We build vacuum cluster tools for display makers, each to one customer's order. The hub chamber of every tool needs a robot that swaps a finished sheet of glass for a fresh one in one visit to a process chamber.

1. Two hands, one above the other, moving separately. Each carries one sheet of 2290 x 2620 x 0.7 mm, 10.5 kg.
2. Travel: lift 680 mm, turn 330 degrees, reach 3900 mm for each hand. The sheet's centre goes from 690 to 4590 mm from the turn axis.
3. Times in vacuum, with glass: full lift 3.0 s, half a turn 3.5 s, full reach 2.7 s.
4. Each axis repeats within 0.5 mm at the sheet. No part of a sheet strays more than 15 mm from its nominal height anywhere in the reach.
5. With the lift down, the sheets lie 655 and 755 mm above the mounting face.
6. With the hands home, it turns inside a circle of 2550 mm radius. Under the chamber floor it has 1200 x 1500 mm, 1350 mm high, over a raised floor that opens.
7. It hangs from the floor's underside. Eighteen M16 threads are at x ±495, y 0, ±200, ±400 and at y ±627, x ±100, ±300. Dowels are at x 0, y ±627. The sealing circle is 935 mm.
8. Chamber: 1e-5 Pa, 0 to 80 °C, sometimes vented. Below the floor: clean air, 0 to 40 °C.
9. If power fails, or one element of the lift drive breaks, the load must not fall, vented or evacuated. Glass must stay on its hand when power fails.
10. Our controller stands apart and gives three-phase 200 V for 14.5 kW of motors. Dry air is at hand.
11. Mass at most 3200 kg.
12. Twelve a year, ordered singly. We must be able to get one spare of any piece years later.

The designer's answer:

**What the swap asks of the axes**

I ramp each move over a third of its time, so peak speed is 1.5 times the average. That gives 340 mm/s for the lift, 77 degrees/s for the turn and 2.2 m/s for the reach. Reach acceleration is 2.17 m/s in 0.9 s, or 2.4 m/s². The glass therefore needs friction of 0.25 to follow. I estimate the upper hand at 220 kg, the lower at 155 kg, and everything the lift carries at 1,785 kg without glass.

**Straight slides instead of folding arms**

Folding arms are the real alternative. The root of a fork must travel from 1695 mm behind the axis to 2205 mm in front, so each of two links would be at least 1100 mm long. Two hands would need six joints in vacuum, and the tilt of each adds up at the sheet. I choose one beam, 4518 mm long, with two pairs of rails. Its corner swings at √(2259² + 485²) = 2310 mm. The price is long rails and open slots in the vacuum.

**Letting one hand pass through the other**

The lower hand runs on the inner rails at y ±225, the upper on the outer ones at ±385. Both pairs of arms leave through one 64 mm slot on each side, the lower hand's arms 5 mm above the upper's. The upper crossbar rests on end brackets, which stand on two wings. The lower crossbar, 2030 mm long, passes inside them with 134 mm at each end and 21 mm above the wings. Its glass is wider and clears the brackets' uprights by 55 mm.

**Forks that droop**

A tine stands 2793 mm out of its holder. In aluminium of the same hollow section, 30 mm deep, it would sag about 26 mm under its own weight alone. Glass and the holder's bending come on top, and a tilt can level such a droop for one load only. Pitch carbon of 240 GPa should bring the whole fork to 18 to 22 mm at the tip under glass. A taper shim of 0.23 degrees under each holder lifts the tip by 3557 x tan 0.23° = 14 mm. With glass on the forks, each shim is then skimmed to suit its tine, by up to 0.9 mm at its rear end, until the tip lies level with the root. Empty, the tip stands about 10 mm high. Each hand has 56 fluoroelastomer pads. Friction alone carries the glass along.

**A beam that stays straight**

The bed is 832 x 31 mm of 6061. Alone it would sag 23 mm under an extended hand, 1638 mm out from the drive box. Two webs of 250 x 30 mm have 38 times its stiffness and bring this to 0.6 mm. The fork's overhang and the beam's own weight add to it, so shims under the webs set the front of the bed in an arc that rises 1.2 mm.

**Reach drives in a box of air**

A ball screw of 20 mm lead would have to turn at 6600 rpm, over 4 m long. A toothed belt does it at 275 rpm. Motors in the vacuum could hardly shed their heat, so two 3 kW servos with 10:1 gearboxes sit in a sealed box under the beam. Magnetic fluid feedthroughs bring their shafts out.

- Need: 231 kg x 2.4 m/s² = 0.55 kN, plus friction.
- Available: 9.55 N m x 10 x 0.9 / 0.0764 m = 1.1 kN.
- Without power, the 6 N m brake gives about 785 N. On the lighter hand with glass that is below 0.5 g, against pad friction of 0.8. The heavier hand stops in about 0.7 m plus the brake's delay, which takes up nearly all of its 800 mm slow-down zone.

**The turn drive inside the lift tube**

Motor, reducer and bearing stack to about 490 mm. Under the lowered carriage there are 148 mm, so a drive there would make the column some 1530 mm high. I hang it inside the 360 mm bore of the lift tube, and the column stays at 1190 mm.

With about 2250 kg m² to turn, the ramp needs 1.15 rad/s² x 2250 = 2.6 kN m. A 3 kW servo drives through 62/22 x 119 = 335:1. The reducer allows 1.96 kN m continuously and 4.9 kN m at peak; the ramp lies between, so its life must be worked out, in which pauses don't count. The 12 N m brake gives 4.0 kN m and stops the beam in some 30 degrees plus its delay, inside a 40 degree slow-down zone. A crossed-roller ring of 200 x 280 mm takes the tipping moment, about 6 kN m with both hands home and empty, and less with one out. Both out would give about 9 kN m, and the ring's rating must be checked against it.

**Lifting with the air's help**

A welded bellows of 425 x 490 mm parts vacuum from air. On its mean diameter the air pushes up with 0.164 m² x 101 kPa = 16.6 kN, against 17.7 kN of weight with glass. In vacuum the motor hardly works; vented, it carries everything.

One screw beside the tube would put 17.7 kN x 0.35 m = 6.2 kN m into the guides. Two 40 x 20 screws on opposite sides cancel that. One belt turns both at 2.4:1 from a 5.5 kW servo, which gives 23 kN. Vented, the load turns the screws with 17.7 kN x 20 mm / 2π = 56 N m. Each screw has its own 60 N m spring brake, so the pair holds it twice over. A sensor shuts them if the screw it watches leaves the motor.

**Making them one at a time**

Twelve a year, with single spares, rules out patterns and dies.

- Column: S235 plate, cut, then milled where it seats or seals. Covers are 1.9 mm sheet.
- Beam and hands: mostly 6061 plate and bar, routed, milled or sawn. The bed comes in halves of 2239 mm.
- Drive box: six pieces, fillet-welded, then faced. Each side seal lies on a one-piece frame and crosses no weld. A casting would need a pattern, and pores could leak.
- Lift tube, turn head, shaft and hub: turned from 304 stainless.

Shut pockets in the vacuum have vent holes. The blind holes under pressed dowels don't yet, and need vented dowels. Servos, reducers, seals, bellows, rails, screws, belts and tines are bought.

**Cables that twist but never see vacuum**

Apart from the lift's own, cables run from the side cabinet through a cleanroom chain to the carriage and up the tube. Those for the reach drives go on through the hollow shaft. Two grommets a metre apart share out the ±165 degrees of twist. The leads of the four reach switches do run in vacuum, and enter the box through sealed feedthroughs. A hose brings 300 l/min of dry air, which carries off about 150 W with a 25 K rise.

**Building it, and getting back in**

Base, posts and rails come first, then carriage, screws, crown and flange. One post floats on its screws until the carriage has set it. The turn drive is built aside and lowered into the tube. Drive box and beam follow, then the upper hand's wings and brackets, the lower crossbar with its forks, the upper crossbar with its own, and last the column's covers. In service, the reach drives slide out sideways, the box lid comes up between the webs, and the turn motor leaves downward through the base plate. It is some 320 mm long and only 160 mm remain under the feet, so the floor must be open for this.

**Check against the brief**

1. Two hands, one sheet each: met.
2. Travel of 680 mm, 330 degrees and 3900 mm: met, with buffers 5 mm, 1 degree and 4 mm beyond each end.
3. Times: met by calculation. Vented, the motor's power limits the lift to about 0.27 m/s.
4. Repeatability: to be tested. At the sheet's far corner, 6010 mm out, 0.5 mm is 0.08 mrad of turn, which is hard on any reducer. If its lost motion is larger, the turn needs an encoder on the hub, not in the model yet. Height: to be tested. I expect up to 5.5 mm from the fork, 5 mm over the stroke and 4 mm where the sheet's edges hang beyond the outer forks. At worst these add up to 14.5 mm, without the hot beam's bow, which has to be calculated. If that exceeds 0.5 mm, the controller must trim the lift along the reach; whether it can is still to be asked. The 5.5 mm are the arch that stays in a tine levelled under glass, at most a quarter of its 22 mm sag. With the shims left as cut, the tip would hang 8 mm low and the sum would be 17 mm.
5. Sheet heights of 655 and 755 mm: met.
6. Swing 2310 mm; below the floor 1066 x 1314 x 1190 mm: met.
7. Mounting: met, with all 18 holes, both dowels and the 935 mm circle as given. The transport lock's lug is cut close round its pin and swings at 431 mm, inside the 432 mm of the pulley guards. The floor's opening, not in the brief, must clear both. A plain lug of 125 x 96 mm would swing at 459 mm, only 3 mm inside the seal groove, and would have to come off in a smaller opening.
8. Vacuum and heat: to be tested, after summing the gas load of belts, pads and seals. From 20 to 80 °C the aluminium bed grows about 3.5 mm more than its steel rails, so positions must be taught hot. The difference may also bow the beam. The box's cooling also needs proof there: its air leaves at up to 40 + 25 = 65 °C even without the chamber's heat, so flow and servo ratings must be settled first.
9. Load held if power or one element of the lift drive fails: met by calculation for power and belt, not yet shown for the rest. One screw brake alone has only 6% in hand, on an estimated weight, but no single break leaves it alone. If the belt breaks, both brakes hold, with 2 x 60 = 120 N m against 56; if one brake fails, the belt brings in the motor's own, whose torque is still to be specified. If a screw or nut breaks, the other takes all 17.7 kN and the guides 6.2 kN m; both need checking. The glass stays on its hand by calculation, at 0.48 g against friction of 0.8. The drop before the brakes bite, and the pads' grip when hot, are to be tested.
10. 5.5 + 3 x 3 = 14.5 kW: met.
11. About 2800 kg: met by estimate, to be weighed.
12. Single spares: met for the pieces we make, which need only drilling jigs. Those doweled to a neighbour must be reamed with it when fitted. A new tine needs a new shim, skimmed with glass on the forks. Bought units depend on their makers, so we must keep one spare in stock of each that only a single maker offers, such as bellows, magnetic seals and tines. That ties up money.

No spares are in stock yet; they need only be there by the first delivery.

design.py (build123d, millimetres) builds the pieces and their assembly, and ends with product, the parts list, where each made piece names the folder of its shop programs. Its other words: bodies: what moves as one, the first standing still; joins: how the copies of a body hold; joints: a tree, each at 0 in the pose drawn; stops: copies that meet at the end of a range; couples: gears, screws, belts and cables; springs: their two ends; cables: drawn only; order: each copy with the way it comes from, and how far; show: about six seconds of the product at work; stands: false if it is held, hung or bolted down; mounted: what a wall, door or bench holds; slings: cloth or cord fast to two bodies; part_of: the larger machine; yearly: how many are made in a year; spec: the ratings, loads, sizes and flows of such a product; turn: leaves its place by turning; drives: what moves each axis; tools: tool points with their payload; tolerances: datums, sizes and fits that matter, by piece. Part 1 of 5:

FILE: design.py
"""Vacuum transfer robot for generation 8.6 glass: lift, turn, and two forks that slide on one beam."""
import functools
import math

from build123d import *

# ---------------------------------------------------------------- axes
LIFT_STROKE, TURN_RANGE, REACH_STROKE = 680, 330, 3900
LIFT_OVERRUN, TURN_OVERRUN, REACH_OVERRUN = 5, 1, 4  # from each end of a range to its buffer
TURN_WARNING, REACH_WARNING = 40, 800  # from a slow-down switch to the end of its range: room to stop from full speed

# ---------------------------------------------------------------- metric screws
PITCH = {3: 0.5, 4: 0.7, 5: 0.8, 6: 1, 8: 1.25, 10: 1.5, 12: 1.75, 16: 2, 24: 3}
CORE = {3: 2.5, 4: 3.3, 5: 4.2, 6: 5, 8: 6.8, 10: 8.5, 12: 10.2, 16: 14, 24: 21}
CLEAR = {3: 3.4, 4: 4.5, 5: 5.5, 6: 6.6, 8: 9, 10: 11, 12: 13.5, 16: 17.5}
COARSE = {5: 5.8, 6: 7}  # ISO 273, coarse
HEAD = {3: 5.5, 4: 7, 5: 8.5, 6: 10, 8: 13, 10: 16, 12: 18, 16: 24}
COUNTERBORE = {4: 8, 5: 10, 6: 11, 8: 15, 10: 18, 12: 20, 16: 26}
HEX_KEY = {3: 2.5, 4: 3, 5: 4, 6: 5, 8: 6, 10: 8, 12: 10, 16: 14}
SMALL_KEY = {4: 2.5, 5: 3, 6: 4, 8: 5}
BUTTON = {4: (7.6, 2.2), 5: (9.5, 2.75)}
SUNK_HEAD = 2.24  # ISO 10642 head across, in diameters
WASHER = {8: (8.4, 16, 1.6), 10: (10.5, 20, 2), 12: (13, 24, 2.5)}  # ISO 7089: bore, outside, thickness
NUT = {4: (7, 3.2), 6: (10, 5.2), 14: (17, 4)}  # ISO 4032, and a thin bulkhead nut: across flats, height
CLINCH_HOLE = 5.4  # for an M4 self-clinching nut
DOWEL_D, DOWEL_L, DOWEL_IN, DOWEL_PRESS, DOWEL_SLIP = 10, 30, 16, 9.98, 10.02
PLAY = 0.05  # a side, on pilots and in grooves that locate
FLOAT = 0.3  # a side, where a unit with bearings of its own must find its place on the shaft
NIP = 0.03  # a clamped bearing ring stands this far proud; its shoulder is turned to the measured ring
VENT_D, TINE_VENT_D = 9, 5  # every shut room in the vacuum has a hole in its underside, to pump down by


def pm(*sizes):
    """Each size on both sides of the middle."""
    return sorted({s * k for s in sizes for k in (-1, 1)})


def grid(xs, ys):
    return [(x, y) for x in xs for y in ys]


def ring(radius, count, first=0, about=(0, 0)):
    turns = [math.radians(first + 360 * k / count) for k in range(count)]
    return [(about[0] + radius * math.cos(a), about[1] + radius * math.sin(a)) for a in turns]


def row(first, pitch, count):
    return [first + pitch * k for k in range(count)]


# ---------------------------------------------------------------- column
FLANGE_TOP, FLANGE_T = 1190, 32  # both faces seal: they are milled and ground, flat within 0.05, Ra 0.8
FLANGE_X, FLANGE_Y, FLANGE_CUT, FLANGE_BORE = 518, 657, (191, 234), 420
FLANGE_Z = FLANGE_TOP - FLANGE_T
CHAMBER_HOLES = grid(pm(100, 300), pm(627)) + grid(pm(495), pm(0, 200, 400))
CHAMBER_DOWELS, LIFTING_HOLES, LEVELLING_HOLES = grid([0], pm(627)), grid(pm(405), pm(513)), grid(pm(495), pm(100))
CHAMBER_SEAL_D, CHAMBER_CORD = 935, 8
LOCK_AT, LOCK_D, LOCK_DEPTH, LOCK_PIN_L, LOCK_HEAD_H, LOCK_STOWED = (-348, -219), 22, 16, 60, 12, (345, 89)  # the transport lock; its pin is kept on the back of the base
LOCK_SOCKET = [(LOCK_D / 2, 0), (LOCK_D / 2, LOCK_DEPTH), (LOCK_D / 2 - 0.25, LOCK_DEPTH), (0, LOCK_DEPTH + 0.3 * (LOCK_D - 0.5))]
LOCK_PIN = [(CLEAR[8] / 2, 0), (LOCK_D / 2 - PLAY, 0, 1.5), (LOCK_D / 2 - PLAY, LOCK_PIN_L), (16, LOCK_PIN_L, 1), (16, LOCK_PIN_L + LOCK_HEAD_H, 1), (CLEAR[8] / 2, LOCK_PIN_L + LOCK_HEAD_H)]
FRAME_X, FRAME_Y, FRAME_CUT = 436, 401, 68
FOOT_H, FOOT_WALL, FOOT_GAP, FOOT_END = 76.2, 30, 194, 280
FOOT_HOLES = [(421, 230), (320, 386)]
PLATE_T = 25.4  # base and crown plates
BASE_TOP, CROWN_Z, CROWN_BORE = FOOT_H + PLATE_T, FLANGE_Z - PLATE_T, 572
SERVICE_BORE = 360  # the turn motor leaves through the base plate
TRAY_X, TRAY_Y, TRAY_Z, TRAY_LIP, TRAY_HOLES = 370, 325, 1, 25, grid(pm(385), pm(230))  # the belt tray
CROWN_HOLES, CROWN_DOWELS = [p for k, p in enumerate(ring(330, 16, 11.25)) if k % 8 != 2], grid([0], pm(370))  # the screw brakes take two places
POST_L, POST_W, POST_T, POST_MID = 1033, 280, 50.8, 411  # rail posts
POST_Z = CROWN_Z - POST_L
# Only the post on +x is dowelled. The other floats 0.75 each way on its screws, which are tightened with the carriage at that end of its stroke, so that the two guides never bind.
POST_HOLES, POST_DOWELS = grid([POST_MID], pm(62, 100)), grid([POST_MID], pm(22))
POST_TOOLING = grid(pm(70), (250, 800))
PILLAR_X, PILLAR_W, PILLAR_T, PILLAR_PITCH = 252, 60, 40, 30  # corner pillars
PILLAR_Y = FRAME_Y - PILLAR_T / 2
PILLARS = grid(pm(PILLAR_X), pm(PILLAR_Y))
PILLAR_HOLES = [(x + dx, y) for x, y in PILLARS for dx in pm(PILLAR_PITCH / 2)]
JACK_W, JACK_OUT, JACK_Z, JACK_H, JACK_HOLE_Z, JACK_HOLES = 310, 97, 76, 60, 117, pm(41, 122)
SHEET, SHEET_R = 1.9, 2
COVER_Z, COVER_TOP, COVER_END, COVER_SEAM = 102, FLANGE_Z - 0.5, 238, 0.5
COVER_ROWS, COVER_LINES = row(210, 200, 5), (12, 120)
CABINET_X, CABINET_Y = 235, 570
CABINET_SLOT_Y, CABINET_SLOTS = (-555, -417), ((85, 294), (344, 760))
PANEL_LAP = 8
CABINET_SCREW_X, CABINET_SCREW_Z = -80, (89, 317)
BAY_X, BAY_Z, BAY_EDGE = -180, (797, 975), -408
DOOR_X, DOOR_Z, DOOR_W, DOOR_H = -41, 886, 274, 160
DOOR_HOLES, KNOB_HOLES = grid(pm(120), pm(66)), [(-36, 36), (36, -36)]
PANEL_T, PANEL_R, PANEL_END, PANEL_BOLT_Z = 3.04, 3, -366, (820, 950)
SPACER_L = BAY_X + PILLAR_X - PILLAR_W / 2
SOCKET_Y, SOCKET_Z = row(-540, 36, 4), (830, 880, 935)  # rows: power and air; encoders; earth, lift power and sensors
M23 = dict(side=28, hole=20, holes=[(-10, -10), (10, 10)], bolt=3, long=22)  # circular flange sockets
M40 = dict(side=42, hole=34, holes=[(-16, -16), (16, 16)], bolt=4, long=30)
UNION_D, UNION_L = 14, 24  # M14 x 1 bulkhead union for 8 mm hose
BASE_EARTH, RING_LUG_T, RING_LUG_L, RING_LUG_D = (-150, -520), 1.5, 26, 8
BOARD_W, BOARD_H, BOARD_T, BOARD_LIFT = 120, 80, 1.6, 10
BOARD_HOLES, BOARD_SOCKETS = grid(pm(54), pm(34)), [(15, 28)] + grid((-40, -24, -8, 12, 36), [-28])  # J1 to J6
RATING_Y, RATING_Z, RATING_T = -178, 293, 0.91

# ---------------------------------------------------------------- lift
LIFT_RAIL = dict(w=45, h=38, bolt=12, sink=17, top=60, wide=120, long=139, holes=grid(pm(40), pm(50)), tap=12)  # size 45 rail, flange block
LIFT_RAIL_X, LIFT_RAIL_L, LIFT_RAIL_Z, LIFT_RAIL_HOLES = 387, 1025, 619.5, row(-472.5, 105, 10)
LIFT_BLOCK_Z, LIFT_BUFFER_H = (192, 362), 30  # four buffers stop the lift from full speed, unbraked, in 11; the blocks have 16
CHEEK_T, CHEEK_GROOVE, CHEEK_BOLTS = 35, 3, grid(pm(22, 110), [275])
CHEEK_Z, CHEEK_TOP = BASE_TOP + LIFT_BUFFER_H + LIFT_OVERRUN, CROWN_Z - LIFT_BUFFER_H - LIFT_OVERRUN - LIFT_STROKE
CHEEK_W, CHEEK_TOOLING = 270, grid(pm(95), (60, 225))
CHEEK_X = LIFT_RAIL_X - LIFT_RAIL["top"] - CHEEK_T
CARRIAGE_Z, CARRIAGE_T, CARRIAGE_Y, CARRIAGE_BORE = 250, 46, 290, 350  # the bellows seals on its top: milled and ground, Ra 0.8
CARRIAGE_X, CARRIAGE_TOP = CHEEK_X + CHEEK_GROOVE, CARRIAGE_Z + CARRIAGE_T
CARRIAGE_TOOLING = grid(pm(250), pm(170))
BUFFER_AT = grid(pm(304), pm(100))
SWITCH_Y, SWITCH_L, SWITCH_HOLES = -105, 54, grid(pm(12), [0])
SWITCH_Z = (CHEEK_Z - 1, CHEEK_TOP + LIFT_STROKE + 1)  # the cheek's edge trips them just past the stroke; their slots set them
SCREW_AT, SCREW_D, SCREW_LEAD = [(-225, -270), (225, 270)], 40, 20
SCREW_BOLT_R, NUT_D, HEAD_BEARING_Z, HEAD_SEAT_D, HOUSING_PILOT = 44, 70, 1137, 52, 70
HOUSING_H, HOUSING_SEAT, HOUSING_SPOT = 47, 17, 114  # the housings stand on spot faces that are milled with the posts' seats
HOUSING = [(27, -10, 1), ((HOUSING_PILOT - PLAY) / 2, -10, 1), ((HOUSING_PILOT - PLAY) / 2, 0), (55, 0, 1), (55, HOUSING_H, 1), (31, HOUSING_H, 1), (31, HOUSING_SEAT + NIP), (27, HOUSING_SEAT + NIP, 0.5)]
HOUSING_CAP = [(27, 0, 0.5), (55, 0, 1), (55, 10, 1), (21, 10, 1), (21, 3, 0.5), (27, 3)]
NUT_SPACER_L = 42  # brings the lock nut out under the base plate, where a hook spanner and a key reach it
NUT_SPACER = [(15 + PLAY, 0, 0.5), (20, 0, 0.5), (20, NUT_SPACER_L, 0.5), (15 + PLAY, NUT_SPACER_L, 0.5)]
# Vented, the lifted weight turns the screws with 56 N m in all. A 60 N m spring brake on the head of each holds it with the belt off.
BRAKE_D, BRAKE_H, BRAKE_HOLES, BRAKE_JOURNAL, BRAKE_KEY = 130, 62, ring(58, 4), 32, (10, 3, 26)
MARK_R, MARK_D, MARK_COUNT, SENSOR_EAR = 75, 18, 12, 22  # holes in a screw pulley, by which a sensor sees that the screw follows the motor
SCREW_SENSOR_AT = (SCREW_AT[0][0] + MARK_R, SCREW_AT[0][1])
BUSH_BORE, BUSH_D, BUSH_L = 22, 47, 40  # keyless bushes, tightened with the carriage resting on both nuts, so that the screws share the load
BELT_PITCH, BELT_W, BELT_T, PULLEY_W = 8, 50, 2.6, 58  # HTD 8M
MOTOR_TEETH, SCREW_TEETH, LIFT_PULLEY_Z = 30, 72, 6
LIFT_MOTOR_AT = (70, -455)  # takes a belt of 284 teeth
MOTOR_PLATE_L, MOTOR_PLATE_W, MOTOR_PLATE_T, SLACKEN, TIGHTEN = 270, 184, 19.05, 12, 8
MOTOR_PLATE_SLOTS, MOTOR_PLATE_TOOLING = grid(pm(115), pm(55)), grid(pm(115), pm(18))
# Servo flanges: 180 with a 114.3 pilot on a 200 circle; 130 with a 110 pilot on a 145 circle.
BIG_SERVO = dict(side=180, flange=20, pilot=114.3, circle=200, bolt=12, shaft=42, out=113, key=(12, 3, 60), case=175, brake=55, encoder=35, rotor=100)
SERVO = dict(side=130, flange=12, pilot=110, circle=145, bolt=8, shaft=28, out=55, key=(8, 3, 40), case=165, brake=50, encoder=35, rotor=70)
TENSION_T, TENSION_H, TENSION_GAP, TENSION_BOLTS, JACK_SCREW_Z = 24, 25, 12, pm(18), 10
BELLOWS_IN, BELLOWS_OUT, BELLOWS_RIM, BELLOWS_FLANGE_T, BELLOWS_FOLDS = 425, 490, 564, 18, 36
BELLOWS_HOLES, BELLOWS_SEAL_R = ring(270, 16, 11.25), 235
GROMMET_W, GROMMET_R, GROMMET_LIP, CABLE_STAY_T = 42, 8, 4, 6.35
LOWER_STAY_ANGLE, LOWER_STAY_HOLES, UPPER_STAY_ANGLE, UPPER_STAY_R = 146.25, (215, 245), 45, 62
TWISTED = [(12, 0, 12), (-12, 0, 12), (0, -14, 8), (0, 14, 8), (13, -13, 8), (-13, -13, 5)]  # x, y and diameter in the hollow shaft: reach power and encoders, cooling air, reach switches
CHAIN_X, CHAIN_Y, CHAIN_W, CHAIN_T, CHAIN_FIXED_Z, CHAIN_BEND_Z = (-40, 160), -336, 78, 22, 560, 655
CLIP_H, CLIP_EAR, CLIP_HOLES, CLIP_REACH = 50, 4, pm(28), -CARRIAGE_Y - CHAIN_Y
STAY_T, STAY_HOLES_Z = 12, (12, 38)
STAY_Y, STAY_END = CHAIN_Y - CLIP_REACH - STAY_T / 2, PILLAR_X - PILLAR_W / 2

# ---------------------------------------------------------------- turn
TUBE_Z, TUBE_L, TUBE_D, TUBE_BORE = 275, 870, 406, 362
HEAD_Z, HEAD_T = TUBE_Z + TUBE_L, 30
TUBE_FOOT_HOLES, TUBE_HEAD_HOLES = ring(190, 16), ring(192, 12, 15)
GLAND_W, GLAND_H = 6.5, 4  # groove for a 5 mm O-ring
TUBE = [(180, 0, 1), (TUBE_D / 2, 0, 1.5), (TUBE_D / 2, 8), (TUBE_D / 2 - GLAND_H, 8), (TUBE_D / 2 - GLAND_H, 8 + GLAND_W), (TUBE_D / 2, 8 + GLAND_W),
        (TUBE_D / 2, TUBE_L, 1), (TUBE_BORE / 2, TUBE_L, 1.5), (TUBE_BORE / 2, TUBE_L - 35), (180, TUBE_L - 38)]
RING_Z, RING_H, RING_BORE, RING_D = 1010, 30, 200, 280  # crossed-roller ring 200 x 280 x 30
MOUNT_Z, MOUNT_T, MOUNT_BORE = 975, 30, 262
HEAD_FOOT, SEAL_D = MOUNT_Z + MOUNT_T - HEAD_Z, 290
HEAD_SPIGOT = TUBE_BORE / 2 - PLAY
TURN_HEAD = [(RING_D / 2, HEAD_FOOT, 1), (170, HEAD_FOOT, 1), (170, -25), (HEAD_SPIGOT, -25, 1), (HEAD_SPIGOT, -17), (TUBE_BORE / 2 - GLAND_H, -17),
             (TUBE_BORE / 2 - GLAND_H, GLAND_W - 17), (HEAD_SPIGOT, GLAND_W - 17), (HEAD_SPIGOT, 0), (TUBE_D / 2, 0, 1), (TUBE_D / 2, HEAD_T, 1),
             (SEAL_D / 2 + FLOAT, HEAD_T, 1), (SEAL_D / 2 + FLOAT, -90), (MOUNT_BORE / 2, -90, 1), (MOUNT_BORE / 2, RING_Z + RING_H - HEAD_Z, 0.5), (RING_D / 2, RING_Z + RING_H - HEAD_Z)]
SEAL_Z, SEAL_HOLES, SEAL_RING_R = HEAD_Z + HEAD_T, ring(168, 12), 154
STOP_R, STOP_T, STOP_W, STOP_H, STOP_FOOT_L, STOP_FOOT_H, STOP_HOLES, TURN_BUFFER = 192, 20, 30, 22, 76, 14, pm(27), 20
STOP_ANGLE = 180 - TURN_RANGE / 2 - TURN_OVERRUN  # between the middles of dog and stop when they meet
HEAD_TOOLING, HUB_TOOLING = ring(STOP_R, 3), ring(STOP_R, 3, 60)
SHAFT_L, SHAFT_COLLAR, SHAFT_HOLES, SHAFT_DOWEL = 213, 46, ring(78, 12), ring(78, 1, 15)
SHAFT_R = RING_BORE / 2 - PLAY / 2
SHAFT = [(50, 0, 1), (RING_BORE / 2, 0, 1), (RING_BORE / 2, RING_H - NIP), (111, RING_H - NIP, 0.5), (111, SHAFT_COLLAR, 0.5), (SHAFT_R, SHAFT_COLLAR), (SHAFT_R, 198),
         (RING_BORE / 2 - GLAND_H, 198), (RING_BORE / 2 - GLAND_H, 198 + GLAND_W), (SHAFT_R, 198 + GLAND_W), (SHAFT_R, SHAFT_L, 1.5), (50, SHAFT_L, 1)]
BOX_Z, HUB_T, HUB_BOSS, HUB_BOSS_H = FLANGE_TOP + 45, 36, 230, 15
HUB_Z = BOX_Z - HUB_T
HUB_SEAT = RING_Z + SHAFT_L - HUB_Z
HUB = [(RING_BORE / 2, 0, 1.5), (202, 0, 1), (202, HUB_T, 1), (HUB_BOSS / 2 - PLAY, HUB_T), (HUB_BOSS / 2 - PLAY, HUB_T + HUB_BOSS_H, 1), (50, HUB_T + HUB_BOSS_H, 2),
       (50, HUB_SEAT, 1), (RING_BORE / 2, HUB_SEAT)]
HUB_HOLES, HUB_DOWEL, HUB_SEAL_R = ring(172, 12, 15), ring(132, 1, 90), 150
MOUNT = [(MOUNT_BORE / 2, 0, 1), (170, 0, 1), (170, MOUNT_T, 1), (RING_D / 2 - PLAY, MOUNT_T), (RING_D / 2 - PLAY, RING_Z - MOUNT_Z + NIP, 1),
         (MOUNT_BORE / 2, RING_Z - MOUNT_Z + NIP, 0.5)]
REDUCER_HOLES, MOUNT_HOLES = ring(156, 12)[1:], ring(156, 3, 15)
REDUCER_Z, REDUCER_PILOT, REDUCER_RATIO, OUTPUT_TOP, INPUT_Z = 890, 286, 119, 990, 850  # with the spur pair 335 to 1: beam and hands come to the motor as 0.02 kg m2, ten times its rotor
REDUCER_RATED, REDUCER_PEAK = 1960, 4900  # N m
SMALL_GLAND_W, SMALL_GLAND_H, MOTOR_RING_R = 4, 2.5, 59.5  # groove for a 3 mm O-ring
SLEEVE_D, SLEEVE_L, SLEEVE_BORE, SLEEVE_PRESS = 75, 254, 67, 0.08
OUTPUT_SHIM_T = 3  # ground to the gap measured between clamp ring and reducer, so that the reducer's bearing and the main bearing don't load each other
CLAMP_T = RING_Z - OUTPUT_TOP - OUTPUT_SHIM_T
CLAMP_RING = [(SLEEVE_D / 2, -OUTPUT_SHIM_T - 4, 1), (62 - PLAY, -OUTPUT_SHIM_T - 4, 1), (62 - PLAY, 0), (111, 0, 1), (111, CLAMP_T, 0.5), (50 - PLAY, CLAMP_T), (50 - PLAY, CLAMP_T + 6, 1),
              (SLEEVE_BORE / 2, CLAMP_T + 6, 2), (SLEEVE_BORE / 2, CLAMP_T), (SLEEVE_D / 2, CLAMP_T)]
SLEEVE = [(SLEEVE_BORE / 2, 0, 1), ((SLEEVE_D + SLEEVE_PRESS) / 2, 0, 1), ((SLEEVE_D + SLEEVE_PRESS) / 2, SLEEVE_L, 1), (SLEEVE_BORE / 2, SLEEVE_L)]
MODULE, PINION_TEETH, GEAR_TEETH, BACKLASH = 2.5, 22, 62, 0.1
GEAR_CENTRES = MODULE * (PINION_TEETH + GEAR_TEETH) / 2
GEAR_W, GEAR_Z, GEAR_HOLES, GEAR_SEAT = 25, INPUT_Z - 22, ring(53, 8), 120 + PLAY
GEAR_BLANK = [(46, 0, 1), (MODULE * (GEAR_TEETH + 2) / 2, 0), (MODULE * (GEAR_TEETH + 2) / 2, GEAR_W), (GEAR_SEAT / 2, GEAR_W, 0.5), (GEAR_SEAT / 2, INPUT_Z - GEAR_Z), (46, INPUT_Z - GEAR_Z, 0.5)]
CASE_Z, CASE_FLOOR, CASE_WELL, SHOULDER = 798, 27, 20, 5
GREASE_IN, GREASE_OUT = [(-80, 90)], [(-80, -90)]  # reached from below, up the lift tube
PINION_HUB, PINION_L, PINION_BORE = 23, 51, SERVO["shaft"] + 0.02
PINION_BLANK = [(PINION_BORE / 2, 0, 0.5), (22, 0, 1), (22, PINION_HUB), (MODULE * (PINION_TEETH + 2) / 2, PINION_HUB), (MODULE * (PINION_TEETH + 2) / 2, PINION_L), (PINION_BORE / 2, PINION_L, 0.5)]
GEAR_CASE = [(40, 0, 1), (178, 0, 1), (178, REDUCER_Z - CASE_Z, 1), (REDUCER_PILOT / 2 + PLAY, REDUCER_Z - CASE_Z, 1), (REDUCER_PILOT / 2 + PLAY, CASE_FLOOR),
             (62, CASE_FLOOR, 1), (62, CASE_WELL), (47.5, CASE_WELL, 1), (47.5, CASE_WELL - 10), (40, CASE_WELL - 10)]
HOME_X, HOME_HOLES, TRACK = -54.5, grid([-62], pm(8)), 14  # three tracks on the sleeve, from its end: slow down, limit, home

# ---------------------------------------------------------------- drive box
BOX_X, BOX_Y, BOX_H, BOX_WALL, WALL_X = 312, 235, 248, 36, 260
BOX_FACE, BOX_CUT = 365, 80
WELD_STOCK = 1.5  # on the sealing faces until the box is welded
BOX_MID = BOX_Z + BOX_H / 2
# Each side seal lies on a frame of one piece, so that it crosses no seam. The frames stand back from floor and roof, and out from the walls, by a ledge for a fillet weld
BOX_FRAME_T, WELD_LEDGE, BOX_OPENING = 30, 8, 160
BOX_PLATE_Y = BOX_Y - BOX_FRAME_T
LID_BORE, LID_D, LID_T, LID_HOLES = 250, 300, 12, ring(138, 8, 22.5)  # it comes out between the webs, through the bed
LID = [(0, -20), (LID_BORE / 2 - PLAY, -20, 1.5), (LID_BORE / 2 - PLAY, -13), (LID_BORE / 2 - GLAND_H, -13), (LID_BORE / 2 - GLAND_H, GLAND_W - 13), (LID_BORE / 2 - PLAY, GLAND_W - 13),
       (LID_BORE / 2 - PLAY, 0), (LID_D / 2 - 0.5, 0, 0.5), (LID_D / 2 - 0.5, LID_T - 0.5, 0.5), (0, LID_T - 0.5)]
SIDE_X, SIDE_T, SIDE_PILOT = 310, 25, 4
SIDE_RIM, SIDE_HOLES_X, SIDE_END_X, SIDE_SEAL = 102, pm(85, 250), 288, (270, 88, 16)
SIDE_HOLES = grid(SIDE_HOLES_X, pm(SIDE_RIM)) + grid(pm(SIDE_END_X), [0])
GUARD_HOLES_Z = pm(70)
PLUG_AT, PLUG_D, PLUG_ENDS, PLUG_HOLES, PLUG_RING_R = (0, 50), 20, (-24, 41), ring(20.5, 4, 45), 13.5  # brings the reach switches' leads into the box
LUG_X, LUG_Y, LUG_T, LUG_HOLES = (-368, -255), (-239, -171), 16, [(-295, -188), (-272, -188)]
DRIVE_X, DRIVE_TEETH, GEARBOX_RATIO = 150, 60, 10
FEED_HOLES, FEED_NOSE, FEED_FLANGE, FEED_RING_R = ring(46, 6), 70, 106, 38.5
BELL_L, BELL_HOLES, GEARBOX_HOLES, GEARBOX_L = 80, ring(65, 4), ring(65, 4, 45), 115
BELL_SEAT = (FEED_FLANGE + 0.03) / 2  # centres the bell on the feedthrough's flange; it is bored with the gearbox's seat, in one chucking
BELL = [(55 + PLAY / 2, 0, 1), (76, 0, 1), (76, BELL_L, 1), (BELL_SEAT, BELL_L, 1), (BELL_SEAT, BELL_L - 18), (55 + PLAY / 2, BELL_L - 18)]

# ---------------------------------------------------------------- beam
BEAM_Z = BOX_Z + BOX_H
BEAM_X, BEAM_Y, BEAM_TOP_Y, BEAM_FOOT_Y = 2259, 485, 366, 432
BEVEL_H, KNEE_H, SHOULDER_H, SKIRT_H, LIP_Y = 59, 80, 151, 215, 395
END_T, END_HOLES_H = 20, (48, 164)
BED_L, BED_Y, BED_T, SEAT_DEPTH = BEAM_X - END_T, 416, 31, 2  # bed in two halves for the router's table
REBATE_Y, REBATE_H = 393, 21
BED_TOP = BEAM_Z + BED_T
BED_HOLES, BED_DOWELS = grid([287], pm(0, 110)) + grid([210], pm(110)), grid([250], pm(145))
HATCH = (320, 310, 20)  # in the bed, over the box lid
WEB_Y, WEB_T, WEB_H, WEB_HOLES, WEB_EYES = 175, 30, 250, row(100, 200, 11), pm(1164)
# No machine here takes a web's length, so the bed doesn't bear on its raw edge. Both halves are set to their line within 0.1, and each screw gets a shim
# picked and lapped to the gap there, from 0.3 to 6; so the rails keep that line, whatever the bars' bow
# The line is level as far as the drive box's front edge. From there it rises in an arc, by 1.2 at the front end, so that a hand keeps its height
# while beam and column bend under it. The bed is drawn straight
WEB_SHIM_T, WEB_SHIM_L, WEB_GROOVE = 3.04, 80, WEB_T + 2
SKIN, SKIN_R, ROOF_R = 2.28, 3, 6  # beam covers in halves for the brake's length
BEAM_H = BED_T + WEB_H + SKIN
ROOF_HOLES, SKIN_HOLES, SKIN_HOLE_Y = row(60, 96, 23), pm(0, 530, 1060), 405
LONG_ROW_HOLE = 6.6  # for M5 in a row of two metres; the heads cover it
END_WINDOW, MID_WINDOW = (2052, 0, 97, 197), (352, 28, 90, 150)
RAIL = dict(w=28, h=26, bolt=8, sink=12, top=45, wide=60, long=98, holes=grid(pm(20), pm(20)), tap=8)  # size 30 rail, slim block
LOWER_RAIL_Y, UPPER_RAIL_Y, RAIL_L, RAIL_HOLES = 225, 385, 4460, row(40, 80, 28)
RAIL_Z = BED_TOP - SEAT_DEPTH
BELT_Y, ROLLER_D, IDLER_X, SNUB_X, SNUB_H = 305, 90, 2165, 124, 51
FORK_T, FORK_Y, FORK_FOOT, FORK_BOSS = 15, 38.5, 20, 22
IDLER_FOOT, IDLER_SLOTS, SNUB_HOLES = (-80, 60), (-60, 42), pm(60)
AXLE_D, AXLE_MID, AXLE_L = 20, 30, 92
AXLE_SEAT, AXLE_COLLAR = (AXLE_D - 0.02) / 2, AXLE_MID - 0.2
AXLE = [(0, -AXLE_L / 2), (AXLE_SEAT, -AXLE_L / 2, 1), (AXLE_SEAT, -AXLE_COLLAR / 2), (13, -AXLE_COLLAR / 2, 0.5), (13, AXLE_COLLAR / 2, 0.5),
        (AXLE_SEAT, AXLE_COLLAR / 2), (AXLE_SEAT, AXLE_L / 2, 1), (0, AXLE_L / 2)]
ROLLER_SEAT = 46.98 / 2  # 47 N6 for a 6204 C4, pressed: its outer ring turns under the load; roller and ring are of like steel, so the fit stays when they are hot
ROLLER = [(ROLLER_SEAT, -PULLEY_W / 2, 0.5), (50, -PULLEY_W / 2, 0.5), (50, -26), (ROLLER_D / 2, -26), (ROLLER_D / 2, 26), (50, 26), (50, PULLEY_W / 2, 0.5), (ROLLER_SEAT, PULLEY_W / 2, 0.5),
          (ROLLER_SEAT, AXLE_MID / 2), (20.5, AXLE_MID / 2), (20.5, -AXLE_MID / 2), (ROLLER_SEAT, -AXLE_MID / 2)]

# ---------------------------------------------------------------- carriages
SLIDE_X, SLIDE_L, NECK_L, BLOCK_X, SOLE_T = REACH_STROKE / 2, 450, 240, pm(175), 50
SLIDE_Z = RAIL_Z + RAIL["top"]
SLIDE_HOLES = [(x + dx, y) for x in BLOCK_X for dx, y in RAIL["holes"]]
NECK_HOLES, NECK_DOWELS = pm(30, 100), pm(65)
UPPER_ARM_Z, UPPER_ARM_T, UPPER_NECK = BEAM_Z + 156, 24, (-30, 6)
LOWER_ARM_Z, LOWER_ARM_T = BEAM_Z + 185, 25
IDLER_H = UPPER_ARM_Z - BELT_T - ROLLER_D / 2 - BED_TOP
GRIP_L, GRIP_W, GRIP_T, GRIP_HOLES = 160, 76, 12, grid(pm(20, 62), pm(31))
REACH_BUFFER_Z, REACH_BUFFER_L = SLIDE_Z + SOLE_T / 2, BED_L - SLIDE_X - SLIDE_L / 2 - REACH_OVERRUN
REACH_SWITCH_AT = grid([SLIDE_X + SLIDE_L / 2 - REACH_WARNING], (-LOWER_RAIL_Y - 42, 42 - UPPER_RAIL_Y))  # each sees the side of one hand's slider
SWITCH_LEADS_AT = (DRIVE_X, -BELT_Y)

# ---------------------------------------------------------------- hands
GLASS_L, GLASS_W, GLASS_T, GLASS_X, GLASS_Z = 2620, 2290, 0.7, -690, (FLANGE_TOP + 655, FLANGE_TOP + 755)
TINE_Y, TINE_W, TINE_TIP, TINE_ROOT_H, TINE_TIP_H, TANG_L = pm(295, 885), 66, -2004, 30, 18, 260
PAD_X, PAD_H = row(-1976, 197.5, 14), 13
HOLDER_X, HOLDER_W, HOLDER_H, HOLDER_SKIN = 789, 76, 44, 12
TANG_HOLES, STOP_L, TIP_T = grid(row(HOLDER_X + 30, 100, 3), pm(18)), 14, 8
BAR_X, BAR_END, BAR_FLOOR = 1553, 1837, 20
BAR_MID, BAR_W = (BAR_X + BAR_END) / 2, BAR_END - BAR_X
HOLDER_ROWS = row(1590, 100, 3)
HOLDER_HOLES = grid(HOLDER_ROWS, pm(20))
# The tips sag 10 to 12 empty and 18 to 22 under glass. Each holder is screwed down hard on a taper shim that lifts its tip by 14;
# with glass on the forks, the shim is then skimmed until the tip lies level with the root. The forks are drawn without their sag
SHIM_T, FORK_TILT, DECK_GAP = 3, 0.23, 2
HOLDER_Z = [z - PAD_H + HOLDER_SKIN - HOLDER_H for z in GLASS_Z]
LOWER_BAR_Z, UPPER_BAR_Z = (z - SHIM_T - BAR_FLOOR for z in HOLDER_Z)
LOWER_BAR_Y, LOWER_BAR_T, TONGUE_X, TONGUE_W = 1015, 40, 1440, 100
BAYS, END_POCKETS, POCKET_FLOOR = pm(0, 590), pm(1060), 8
SHIELD_W, SHIELD_T, SHIELD_HOLES = 510, 3.04, grid(pm(130), pm(235))
UPPER_BAR_Y, UPPER_BAR_T, BAR_WALL, BAR_POCKET = 1230, BAR_FLOOR + SHIM_T + HOLDER_H + DECK_GAP, 16, 440
FACE_HOLES, FACE_HOLE_D, FACE_HOLE_Z = row(-189, 54, 8), 40, 33
DECK_T, TARGET_T, TARGET_HOLES = 6.35, 3.04, (12, 28)
BAR_CHAMFER, DECK_TONGUE = 5, 18
DECK_HOLES = grid(HOLDER_ROWS, [y + dy for y in TINE_Y for dy in pm(55)]) + grid((1636, 1754), pm(1174))
DECK_EDGE_HOLES = grid((BAR_X + BAR_WALL / 2, BAR_END - BAR_WALL / 2), [y + dy for y in BAYS for dy in row(-200, 80, 6)] + pm(*row(980, 80, 3)))
RISER_X, RISER_Y, RISER_HOLES_Y, RISER_FOOT_X, RISER_TOP_X = (1560, 2050), (375, 490), (400, 465), pm(0, 85), (1590, BAR_MID, 1800)
RISER_MID, RISER_DOWEL_X = sum(RISER_Y) / 2, 1640
WING_Z, WING_T, WING_ROOT, WING_SEAT, WING_TIP = FLANGE_TOP + 516, 50, 508, 600, 1190
WING_HOLES = grid(pm(60, 180), (530, 578))
BRACKET_Y, BRACKET_WEB, BRACKET_FOOT = (1149, 1240), 40, 44
BRACKET_FOOT_HOLES, BRACKET_TOP_HOLES = grid((1715, 1765, 1815), [1170]), grid((1580, BAR_MID, 1810), [1212])
BRACKET_DOWEL = (1665, 1212)

UP, DOWN, PX, MX, PY, MY = (0, 0, 1), (0, 0, -1), (1, 0, 0), (-1, 0, 0), (0, 1, 0), (0, -1, 0)
CUT = Mode.SUBTRACT
FLOOR = (Align.CENTER, Align.CENTER, Align.MIN)


# ================================================================ sketches
def outline(points, plane=Plane.XY):
    """A face through corners (u, v) or (u, v, radius)."""
    if sum(a[0] * b[1] - b[0] * a[1] for a, b in zip(points, points[1:] + points[:1])) < 0:
        points = points[::-1]
    corners = []
    for before, here, after in zip(points[-1:] + points[:-1], points, points[1:] + points[:1]):
        p, radius = Vector(here[:2]), here[2] if len(here) > 2 else 0
        a, b = (Vector(before[:2]) - p).normalized(), (Vector(after[:2]) - p).normalized()
        half = math.radians(a.get_angle(b)) / 2
        back = radius / math.tan(half)
        corners.append((p + a * back, p + (a + b).normalized() * (radius / math.sin(half) - radius), p + b * back) if radius else (p,))
    edges = []
    for corner, following in zip(corners, corners[1:] + corners[:1]):
        if len(corner) == 3:
            edges.append(Edge.make_three_point_arc(*corner))
        if (following[0] - corner[-1]).length > 1e-6:
            edges.append(Edge.make_line(corner[-1], following[0]))
    return Face(Wire(edges)).moved(Location(plane))


def at_z(z):
    return Plane.XY.offset(z)


def at_x(x):
    """Sketch in (y, z), extruded toward +x."""
    return Plane.YZ.offset(x)


def at_y(y):
    """Sketch in (x, z), extruded toward -y."""
    return Plane.XZ.offset(-y)


def box(u0, u1, v0, v1, radius=0):
    return [(u0, v0, radius), (u1, v0, radius), (u1, v1, radius), (u0, v1, radius)]


def centred(u, v, long, wide, radius=0):
    return box(u - long / 2, u + long / 2, v - wide / 2, v + wide / 2, radius)


def octagon(x, y, cut_x, cut_y, radius=0):
    half = [(x, cut_y - y), (x, y - cut_y), (x - cut_x, y), (cut_x - x, y)]
    return [(k * u, k * v, radius) for k in (1, -1) for u, v in half]


def both_sides(half):
    """An outline from its half on the +u side."""
    return half + [(-u, *rest) for u, *rest in half[::-1]]


def broken(profile):
    """A turned profile (r, z) with its chamfers (r, z, size) worked in."""
    points = []
    for before, here, after in zip(profile[-1:] + profile[:-1], profile, profile[1:] + profile[:1]):
        if len(here) == 2:
            points.append(here)
            continue
        for other in (before, after):
            share = here[2] / math.dist(here[:2], other[:2])
            points.append((here[0] + (other[0] - here[0]) * share, here[1] + (other[1] - here[1]) * share))
    return points


def half_section(profile):
    return outline(broken(profile), Plane.XZ)


def folded(line, thickness, radius):
    """The section of a folded sheet that lies to the right of the line."""
    near, far = [], []
    for k, here in enumerate(line):
        ways = [(Vector(b) - Vector(a)).normalized() for a, b in ((line[max(k - 1, 0)], here), (here, line[min(k + 1, len(line) - 1)])) if a != b]
        right = sum((Vector(w.Y, -w.X) for w in ways), Vector()).normalized()
        across = Vector(here) + right * (thickness / right.dot(Vector(ways[0].Y, -ways[0].X)))
        turn = ways[0].cross(ways[-1]).Z
        radii = (0, 0) if abs(turn) < 1e-9 else (radius, radius + thickness) if turn > 0 else (radius + thickness, radius)
        near.append((*here, radii[0]))
        far.append((across.X, across.Y, radii[1]))
    return near + far[::-1]


def belt_face(wheels):
    """The room inside a belt that runs anticlockwise round wheels (u, v, radius); a negative radius bears on its back."""
    runs = []
    for (u0, v0, r0), (u1, v1, r1) in zip(wheels, wheels[1:] + wheels[:1]):
        way = math.atan2(v1 - v0, u1 - u0) - math.asin((r1 - r0) / math.hypot(u1 - u0, v1 - v0))
        runs.append((way, [Vector(u + r * math.sin(way), v - r * math.cos(way)) for u, v, r in ((u0, v0, r0), (u1, v1, r1))]))
    edges = []
    for (way, (start, end)), (_, (onward, _)) in zip(runs, runs[1:] + runs[:1]):
        edges += [Edge.make_line(start, end), Edge.make_tangent_arc(end, (math.cos(way), math.sin(way), 0), onward)]
    return Face(Wire(edges))


def gear_face(teeth):
    """Involute teeth of 20 degrees, the first one on +x."""
    pitch = MODULE * teeth / 2
    base, root, tip = pitch * math.cos(math.radians(20)), pitch - 1.25 * MODULE, pitch + MODULE
    involute = lambda r: math.sqrt(max((r / base) ** 2 - 1, 0)) - math.acos(min(base / r, 1))
    half = lambda r: (math.pi * MODULE / 2 - BACKLASH) / (2 * pitch) + involute(pitch) - involute(r)
    polar = lambda r, a: Vector(r * math.cos(a), r * math.sin(a))
    radii = [max(base, root) + (tip - max(base, root)) * (k / 5) ** 1.5 for k in range(6)]
    edges = []
    for k in range(teeth):
        mid, step = 2 * math.pi * k / teeth, 2 * math.pi / teeth
        rise, fall = ([polar(r, mid + side * half(r)) for r in radii] for side in (-1, 1))
        edges += [Edge.make_spline(rise), Edge.make_three_point_arc(rise[-1], polar(tip, mid), fall[-1]), Edge.make_spline(fall[::-1])]
        foot = [polar(root, mid + half(root)), polar(root, mid + step / 2), polar(root, mid + step - half(root))]
        edges.append(Edge.make_three_point_arc(*foot))
        if root < base:
            edges += [Edge.make_line(fall[0], foot[0]), Edge.make_line(foot[2], polar(base, mid + step - half(base)))]
    return Face(Wire(edges))


def tip_radius(teeth):
    """An HTD 8M pulley over its teeth."""
    return teeth * BELT_PITCH / (2 * math.pi) - 0.69


def moved(points, by):
    return [(u + by[0], v + by[1]) for u, v in points]


def opposite(points):
    """The points, and the same half a turn round."""
    return points + [(-u, -v) for u, v in points]


def mirrored(points):
    """The points, and the same across the beam."""
    return points + [(u, -v) for u, v in points]


# ================================================================ holes; a mouth's z points out of the metal
def mouths(points, out):
    return [Location(Plane(origin=p, z_dir=out)) for p in points]


def top(points, z):
    return mouths([(x, y, z) for x, y in points], UP)


def under(points, z):
    return mouths([(x, y, z) for x, y in points], DOWN)


def side_x(points, x, way):
    return mouths([(x, y, z) for y, z in points], (way, 0, 0))


def side_y(points, y, way):
    return mouths([(x, y, z) for x, z in points], (0, way, 0))


def bore(places, steps):
    """Cuts a hole of steps (radius, depth) at each mouth."""
    points = [(0, 0)] + [(r, -depth) for r, depth in steps] + ([(0, -steps[-1][1])] if steps[-1][0] else [])
    tool = Solid.revolve(outline(points, Plane.XZ), 360, Axis.Z)
    with Locations(*places):
        add(tool, mode=CUT)


def through(places, d, depth, chamfer=0):
    bore(places, ([(d / 2 + chamfer, 0), (d / 2, chamfer)] if chamfer else [(d / 2, 0)]) + [(d / 2, depth)])


def blind(places, d, depth, pilot, deeper):
    bore(places, [(d / 2, 0), (d / 2, depth), (pilot / 2, depth), (pilot / 2, depth + deeper), (0, depth + deeper + 0.3 * pilot)])


def tapped(places, d, depth):
    blind(places, d, depth, CORE[d], 3 * PITCH[d])


def dowelled(places, d=DOWEL_PRESS):
    blind(places, d, DOWEL_IN + 1.5, DOWEL_D - 0.2, 0.5)


def counterbored(places, d, depth, sink):
    bore(places, [(COUNTERBORE[d] / 2, 0), (COUNTERBORE[d] / 2, sink), (CLEAR[d] / 2, sink), (CLEAR[d] / 2, depth)])


def countersunk(places, d, depth, clear=CLEAR):
    bore(places, [(SUNK_HEAD * d / 2, 0), (clear[d] / 2, (SUNK_HEAD * d - clear[d]) / 2), (clear[d] / 2, depth)])


def groove(places, radius, cord):
    """A face groove for an O-ring: a fifth squeezed, three quarters filled."""
    tool = Solid.revolve(outline(centred(radius, -0.39 * cord, 1.35 * cord, 0.78 * cord), Plane.XZ), 360, Axis.Z)
    with Locations(*places):
        add(tool, mode=CUT)


ORIGIN = [(0, 0)]
CORNERS = [(k * x, j * y) for x, y in FOOT_HOLES for k in (1, -1) for j in (1, -1)]
SCREW_BOLTS = [p for at in SCREW_AT for p in ring(SCREW_BOLT_R, 6, 0, at)]
LIFT_TENSION_AT = (LIFT_MOTOR_AT[0], LIFT_MOTOR_AT[1] + MOTOR_PLATE_W / 2 + TENSION_GAP + TENSION_T / 2)
BRAKE_BOLTS, SCREW_SENSOR_BOLT = [p for at in SCREW_AT for p in moved(BRAKE_HOLES, at)], moved([(SENSOR_EAR, 0)], SCREW_SENSOR_AT)
LOWER_STAY_BOLTS, UPPER_STAY_BOLTS = [ring(r, 1, LOWER_STAY_ANGLE)[0] for r in LOWER_STAY_HOLES], ring(UPPER_STAY_R, 2, UPPER_STAY_ANGLE)
BEAM_TENSION_X = IDLER_X + IDLER_FOOT[0] - TENSION_GAP - TENSION_T / 2


def servo_holes(size):
    return ring(size["circle"] / 2, 4, 45)


# ================================================================ column
def make_flange():
    with BuildPart() as part:
        extrude(outline(octagon(FLANGE_X, FLANGE_Y, *FLANGE_CUT, 20)), FLANGE_T)
        through(top(ORIGIN, FLANGE_T), FLANGE_BORE, FLANGE_T, 1)
        groove(top(ORIGIN, FLANGE_T), CHAMBER_SEAL_D / 2, CHAMBER_CORD)
        through(top(CHAMBER_HOLES, FLANGE_T), 18, FLANGE_T)  # M16 into the chamber's floor
        through(top(CHAMBER_DOWELS, FLANGE_T), DOWEL_SLIP, FLANGE_T)
        through(top(LIFTING_HOLES, FLANGE_T), 24, FLANGE_T)
        through(top(LEVELLING_HOLES, FLANGE_T), 8, FLANGE_T)
        tapped(under(CROWN_HOLES, 0), 10, 19)  # blind, so that no air passes
        tapped(under(BELLOWS_HOLES, 0), 8, 16)
        dowelled(under(CROWN_DOWELS, 0), DOWEL_SLIP)
        bore(top([LOCK_AT], FLANGE_T), LOCK_SOCKET)  # the transport lock's socket
    return part.part


def make_lock_pin():
    """With the lift down and the beam square, it drops through the lug into the flange."""
    with BuildPart() as part:
        revolve(half_section(LOCK_PIN), Axis.Z)
    return part.part


def make_base_plate():
    frame = octagon(FRAME_X, FRAME_Y, FRAME_CUT + 1, FRAME_CUT + 1)
    shelf_x, shelf_y = CABINET_X - 5, CABINET_Y - SHEET
    with BuildPart() as part:
        extrude(outline(frame[:7] + [(-shelf_x, -FRAME_Y), (-shelf_x, -shelf_y, 6), (shelf_x, -shelf_y, 6), (shelf_x, -FRAME_Y)] + frame[7:]), PLATE_T)
        seats = [centred(x, 0, POST_T + 18, POST_W + 18, 8) for x in pm(POST_MID)] + [centred(x, y, PILLAR_W + 18, PILLAR_T + 18, 8) for x, y in PILLARS]
        extrude([outline(seat, at_z(POST_Z - FOOT_H)) for seat in seats], PLATE_T, mode=CUT)
        through(top(SCREW_AT, PLATE_T), HOUSING_SPOT, BASE_TOP - POST_Z)
        through(top(SCREW_AT, POST_Z - FOOT_H), HOUSING_PILOT, PLATE_T, 1)
        through(top([LIFT_MOTOR_AT], PLATE_T), 104, PLATE_T)
        through(top(ORIGIN, PLATE_T), SERVICE_BORE, PLATE_T)
        through(top(opposite(POST_HOLES), PLATE_T), CLEAR[12], PLATE_T)
        through(top(POST_DOWELS, PLATE_T), DOWEL_SLIP, PLATE_T)
        through(top(PILLAR_HOLES + CORNERS, PLATE_T), CLEAR[10], PLATE_T)
        through(top(SCREW_BOLTS + BUFFER_AT + moved(grid(TENSION_BOLTS, [0]), LIFT_TENSION_AT), PLATE_T), 8, PLATE_T)
        through(top([BASE_EARTH] + SCREW_SENSOR_BOLT, PLATE_T), 6, PLATE_T)
        through(top([SCREW_SENSOR_AT], PLATE_T), MARK_D + 0.5, PLATE_T)
        tapped(side_y(moved([LOCK_STOWED], (0, -FOOT_H)), FRAME_Y, 1), 8, 20)
        tapped(under(TRAY_HOLES, 0), 5, 12)
        through(top(moved(MOTOR_PLATE_SLOTS, LIFT_MOTOR_AT), PLATE_T), 10, PLATE_T)
        tapped(side_y([(CABINET_SCREW_X, CABINET_SCREW_Z[0] - FOOT_H)], -shelf_y, -1), 5, 12)
    return part.part


def make_crown_plate():
    with BuildPart() as part:
        extrude(outline(octagon(FRAME_X, FRAME_Y, FRAME_CUT + 1, FRAME_CUT + 1)), PLATE_T)
        through(top(ORIGIN, PLATE_T), CROWN_BORE, PLATE_T)
        through(top(SCREW_AT, PLATE_T), HEAD_SEAT_D, FLANGE_Z - HEAD_BEARING_Z + 0.3, 1)  # 6205, free to float
        through(top(SCREW_AT, PLATE_T), HEAD_SEAT_D - 6, PLATE_T)
        counterbored(top(opposite(POST_HOLES), PLATE_T), 12, PLATE_T, 13)
        counterbored(top(PILLAR_HOLES, PLATE_T), 10, PLATE_T, 11)
        through(top(POST_DOWELS, PLATE_T), DOWEL_SLIP, PLATE_T)
        through(top(CROWN_DOWELS, PLATE_T), DOWEL_PRESS, PLATE_T)  # the flange is reamed through them
        through(top(CROWN_HOLES, PLATE_T), CLEAR[10], PLATE_T)
        through(top(BUFFER_AT, PLATE_T), 8, PLATE_T)
        tapped(under(BRAKE_BOLTS, 0), 6, 15)
    return part.part


def make_corner_foot():
    x, y, cut, wall = FRAME_X, FRAME_Y, FRAME_CUT, FOOT_WALL
    with BuildPart() as part:
        extrude(outline([(x, FOOT_GAP, 3), (x, y - cut), (x - cut, y), (FOOT_END, y, 3), (FOOT_END, y - wall, 3), (x - cut - 12, y - wall, 10), (x - wall, y - cut - 12, 10), (x - wall, FOOT_GAP, 3)]), FOOT_H)
        tapped(top(FOOT_HOLES, FOOT_H) + under(FOOT_HOLES, 0), 10, 22)  # both faces: turned over, it is the other hand
    return part.part


def make_belt_tray():
    """Shuts the lift belt in from below, between the feet."""
    floor, edge, nook, shelf = TRAY_Z + SHEET, TRAY_X - 6, FRAME_Y - FOOT_WALL - 3, CABINET_X - 5
    end = [(edge, TRAY_Y - 1), (edge, nook - 10), (edge - 10, nook), (FOOT_END - 4, nook, 3), (FOOT_END - 4, FRAME_Y - 3, 3)]
    with BuildPart() as part:
        extrude(outline(folded(both_sides([(-TRAY_X - TRAY_LIP, FOOT_H), (-TRAY_X, FOOT_H), (-TRAY_X, floor)]), SHEET, SHEET_R), at_y(TRAY_Y)), 2 * TRAY_Y)
        extrude(outline(both_sides(end), at_z(TRAY_Z)), SHEET)
        extrude(outline(both_sides([(u, -v, *r) for u, v, *r in end] + [(shelf, 3 - FRAME_Y, 3), (shelf, 5 - CABINET_Y, 3)]), at_z(TRAY_Z)), SHEET)
        through(top(TRAY_HOLES, FOOT_H), CLEAR[5], SHEET)
    return part.part


def make_jack_foot():
    with BuildPart() as part:
        extrude(outline(box(0, JACK_OUT, -JACK_W / 2, JACK_W / 2, 3)), JACK_H)
        counterbored(side_x(grid(JACK_HOLES, [JACK_HOLE_Z - JACK_Z]), JACK_OUT, 1), 12, JACK_OUT, 17)
    return part.part

def make_rail_post():
    inner, seat = FRAME_X - POST_T - POST_MID, LIFT_RAIL_X - POST_MID
    with BuildPart() as part:
        extrude(outline(box(-POST_W / 2, POST_W / 2, 0, POST_L), at_x(inner)), POST_T)
        extrude(outline(box(inner, seat, -LIFT_RAIL["w"] / 2 - PLAY, LIFT_RAIL["w"] / 2 + PLAY)), POST_L, mode=CUT)
        tapped(side_x(grid([0], [z + LIFT_RAIL_Z - POST_Z for z in LIFT_RAIL_HOLES]), seat, -1), 12, 23)
        tapped(side_x([p for z in SWITCH_Z for p in moved(SWITCH_HOLES, (SWITCH_Y, z - POST_Z))], inner, -1), 5, 12)
        through(side_x(POST_TOOLING, inner, -1), 9, POST_T)
        tapped(side_x(grid(pm(*COVER_LINES), [z - POST_Z for z in COVER_ROWS]), inner + POST_T, 1), 5, 12)
        tapped(side_x(grid(JACK_HOLES, [JACK_HOLE_Z - POST_Z]), inner + POST_T, 1), 12, 23)
        bolts, dowels = moved(POST_HOLES, (-POST_MID, 0)), moved(POST_DOWELS, (-POST_MID, 0))
        tapped(top(bolts, POST_L) + under(bolts, 0), 12, 22)
        dowelled(top(dowels, POST_L) + under(dowels, 0))
    return part.part


def make_pillar():
    ends = grid(pm(PILLAR_PITCH / 2), [0])
    with BuildPart() as part:
        Box(PILLAR_W, PILLAR_T, POST_L, align=FLOOR)
        tapped(top(ends, POST_L) + under(ends, 0), 10, 21)
        tapped(side_y(grid([0], [z - POST_Z for z in COVER_ROWS]), -PILLAR_T / 2, -1), 5, 12)
        through(side_x(grid([STAY_Y + PILLAR_Y], [CHAIN_FIXED_Z + z - POST_Z for z in STAY_HOLES_Z]), PILLAR_W / 2, 1), CLEAR[6], PILLAR_W)
        tapped(side_x(grid([0], [z - POST_Z for z in PANEL_BOLT_Z]), PILLAR_W / 2, 1), 6, 18)
    return part.part


def make_right_cover():
    line = [(FRAME_X, COVER_SEAM), (FRAME_X, FRAME_Y - FRAME_CUT), (FRAME_X - FRAME_CUT, FRAME_Y), (COVER_END, FRAME_Y)]
    with BuildPart() as part:
        extrude(outline(folded(line, SHEET, SHEET_R), at_z(COVER_Z)), COVER_TOP - COVER_Z)
        extrude(outline(box(-20, JACK_W / 2 + 1, 0, JACK_Z + JACK_H + 1, 3), at_x(FRAME_X)), SHEET, mode=CUT)
        through(side_x(grid(COVER_LINES, COVER_ROWS), FRAME_X, -1) + side_y(grid([PILLAR_X], COVER_ROWS), FRAME_Y, -1), CLEAR[5], SHEET)
    return part.part


def make_left_cover():
    with BuildPart() as part:
        add(mirror(make_right_cover(), Plane.XZ, mode=Mode.PRIVATE))
    return part.part


def make_back_cover():
    with BuildPart() as part:
        extrude(outline(box(-FOOT_END, FOOT_END, 0, COVER_TOP, 3)), SHEET)
        through(top(grid(pm(PILLAR_X), COVER_ROWS), SHEET), CLEAR[5], SHEET)
    return part.part


def make_cabinet():
    x, back, front = CABINET_X - SHEET, -FRAME_Y - SHEET, SHEET - CABINET_Y
    with BuildPart() as part:
        extrude(outline(folded([(-FOOT_END, back), (-x, back), (-x, front), (x, front), (x, back), (FOOT_END, back)], SHEET, SHEET_R)), COVER_TOP)
        extrude([outline(box(*CABINET_SLOT_Y, *z, 4), at_x(-CABINET_X)) for z in CABINET_SLOTS], SHEET, mode=CUT)
        extrude(outline(box(-CABINET_Y, CABINET_SLOT_Y[1], *BAY_Z), at_x(-CABINET_X)), CABINET_X + BAY_X, mode=CUT)
        extrude(outline(centred(DOOR_X, DOOR_Z, 190, 120, 6), at_y(front)), SHEET, mode=CUT)
        through(side_y(grid(pm(PILLAR_X), COVER_ROWS), back, 1) + side_y(grid([CABINET_SCREW_X], CABINET_SCREW_Z), front, 1), CLEAR[5], SHEET)
        through(side_y(moved(DOOR_HOLES[:2], (DOOR_X, DOOR_Z)), front, 1), CLEAR[4], SHEET)
        through(side_y(moved(DOOR_HOLES[2:], (DOOR_X, DOOR_Z)), front, 1), CLINCH_HOLE, SHEET)
    return part.part


def make_side_panel():
    """Shuts the cabinet's two openings from inside, over the lift motor and its belt."""
    (y0, y1), z0, z1 = CABINET_SLOT_Y, CABINET_SLOTS[0][0], CABINET_SLOTS[1][1]
    with BuildPart() as part:
        extrude(outline(box(y0 - PANEL_LAP, y1 + PANEL_LAP, z0 - PANEL_LAP, z1 + PANEL_LAP, 4), at_x(0)), SKIN)
    return part.part


POWER_AT, SIGNAL_AT = grid(SOCKET_Y[:3], SOCKET_Z[:1]), grid(SOCKET_Y, SOCKET_Z[1:2]) + [(SOCKET_Y[3], SOCKET_Z[2])]
EARTH_AT, LIFT_POWER_AT, AIR_AT = (SOCKET_Y[0], SOCKET_Z[2]), (sum(SOCKET_Y) / 4, SOCKET_Z[2]), (SOCKET_Y[3], SOCKET_Z[0])
PANEL_BOLTS, PANEL_BACK, PANEL_EAR = grid([-PILLAR_Y], PANEL_BOLT_Z), BAY_X + PANEL_T, SHEET - CABINET_Y + PANEL_T


def make_socket_panel():
    """Stands on a pillar, so that the cabinet comes off and the wiring stays."""
    floor, ear = BAY_Z[0], BAY_Z[0] + 7
    with BuildPart() as part:
        extrude(outline(folded([(4 - CABINET_X, floor), (BAY_X, floor), (BAY_X, BAY_Z[1])], PANEL_T, PANEL_R), at_y(BAY_EDGE)), BAY_EDGE - PANEL_EAR - PANEL_R - 3)
        extrude(outline(folded([(PANEL_BACK, PANEL_END), (PANEL_BACK, PANEL_EAR), (BAY_X + 34, PANEL_EAR)], PANEL_T, PANEL_R), at_z(ear)), BAY_Z[1] - ear)
        for size, places, bolt_hole in ((M23, POWER_AT + SIGNAL_AT, M23["bolt"]), (M40, [LIFT_POWER_AT], CLEAR[M40["bolt"]])):
            through(side_x(places, BAY_X, -1), size["hole"], PANEL_T)
            through(side_x([p for at in places for p in moved(size["holes"], at)], BAY_X, -1), bolt_hole, PANEL_T)
        through(side_x([EARTH_AT] + PANEL_BOLTS, BAY_X, -1), CLEAR[6], PANEL_T)
        through(side_x([AIR_AT], BAY_X, -1), UNION_D + 0.5, PANEL_T)
        through(side_y(moved(DOOR_HOLES[:2], (DOOR_X, DOOR_Z)), PANEL_EAR, 1), CLINCH_HOLE, PANEL_T)
    return part.part


def make_door():
    with BuildPart() as part:
        extrude(outline(centred(0, 0, DOOR_W, DOOR_H, 4)), SHEET)
        through(top(DOOR_HOLES + KNOB_HOLES + ORIGIN, SHEET), CLEAR[4], SHEET)
        through(top(BOARD_HOLES, SHEET), 4.2, SHEET)  # pressed standoffs
    return part.part


KNOB = [(0, 0), (9, 0, 0.5), (9, 10), (18, 10, 1), (18, 20, 2), (0, 20)]


def make_knob():
    with BuildPart() as part:
        revolve(half_section(KNOB), Axis.Z)
        tapped(under(ORIGIN, 0), 4, 10)
    return part.part


def make_knob_plate():
    """Stiffens the door behind its knob."""
    with BuildPart() as part:
        with BuildSketch():
            SlotCenterPoint((0, 0), KNOB_HOLES[0], 16)
        extrude(amount=PANEL_T)
        through(top(ORIGIN, PANEL_T), CLEAR[4], PANEL_T)
        through(top(KNOB_HOLES, PANEL_T), 4, PANEL_T)
    return part.part


def make_rating_plate():
    with BuildPart() as part:
        extrude(outline(centred(0, 0, 90, 56, 3)), RATING_T)
    return part.part


def make_sensor_board():
    with BuildPart() as part:
        extrude(outline(centred(0, 0, BOARD_W, BOARD_H)), BOARD_T)
        through(top(BOARD_HOLES, BOARD_T), 3.2, BOARD_T)
    return part.part
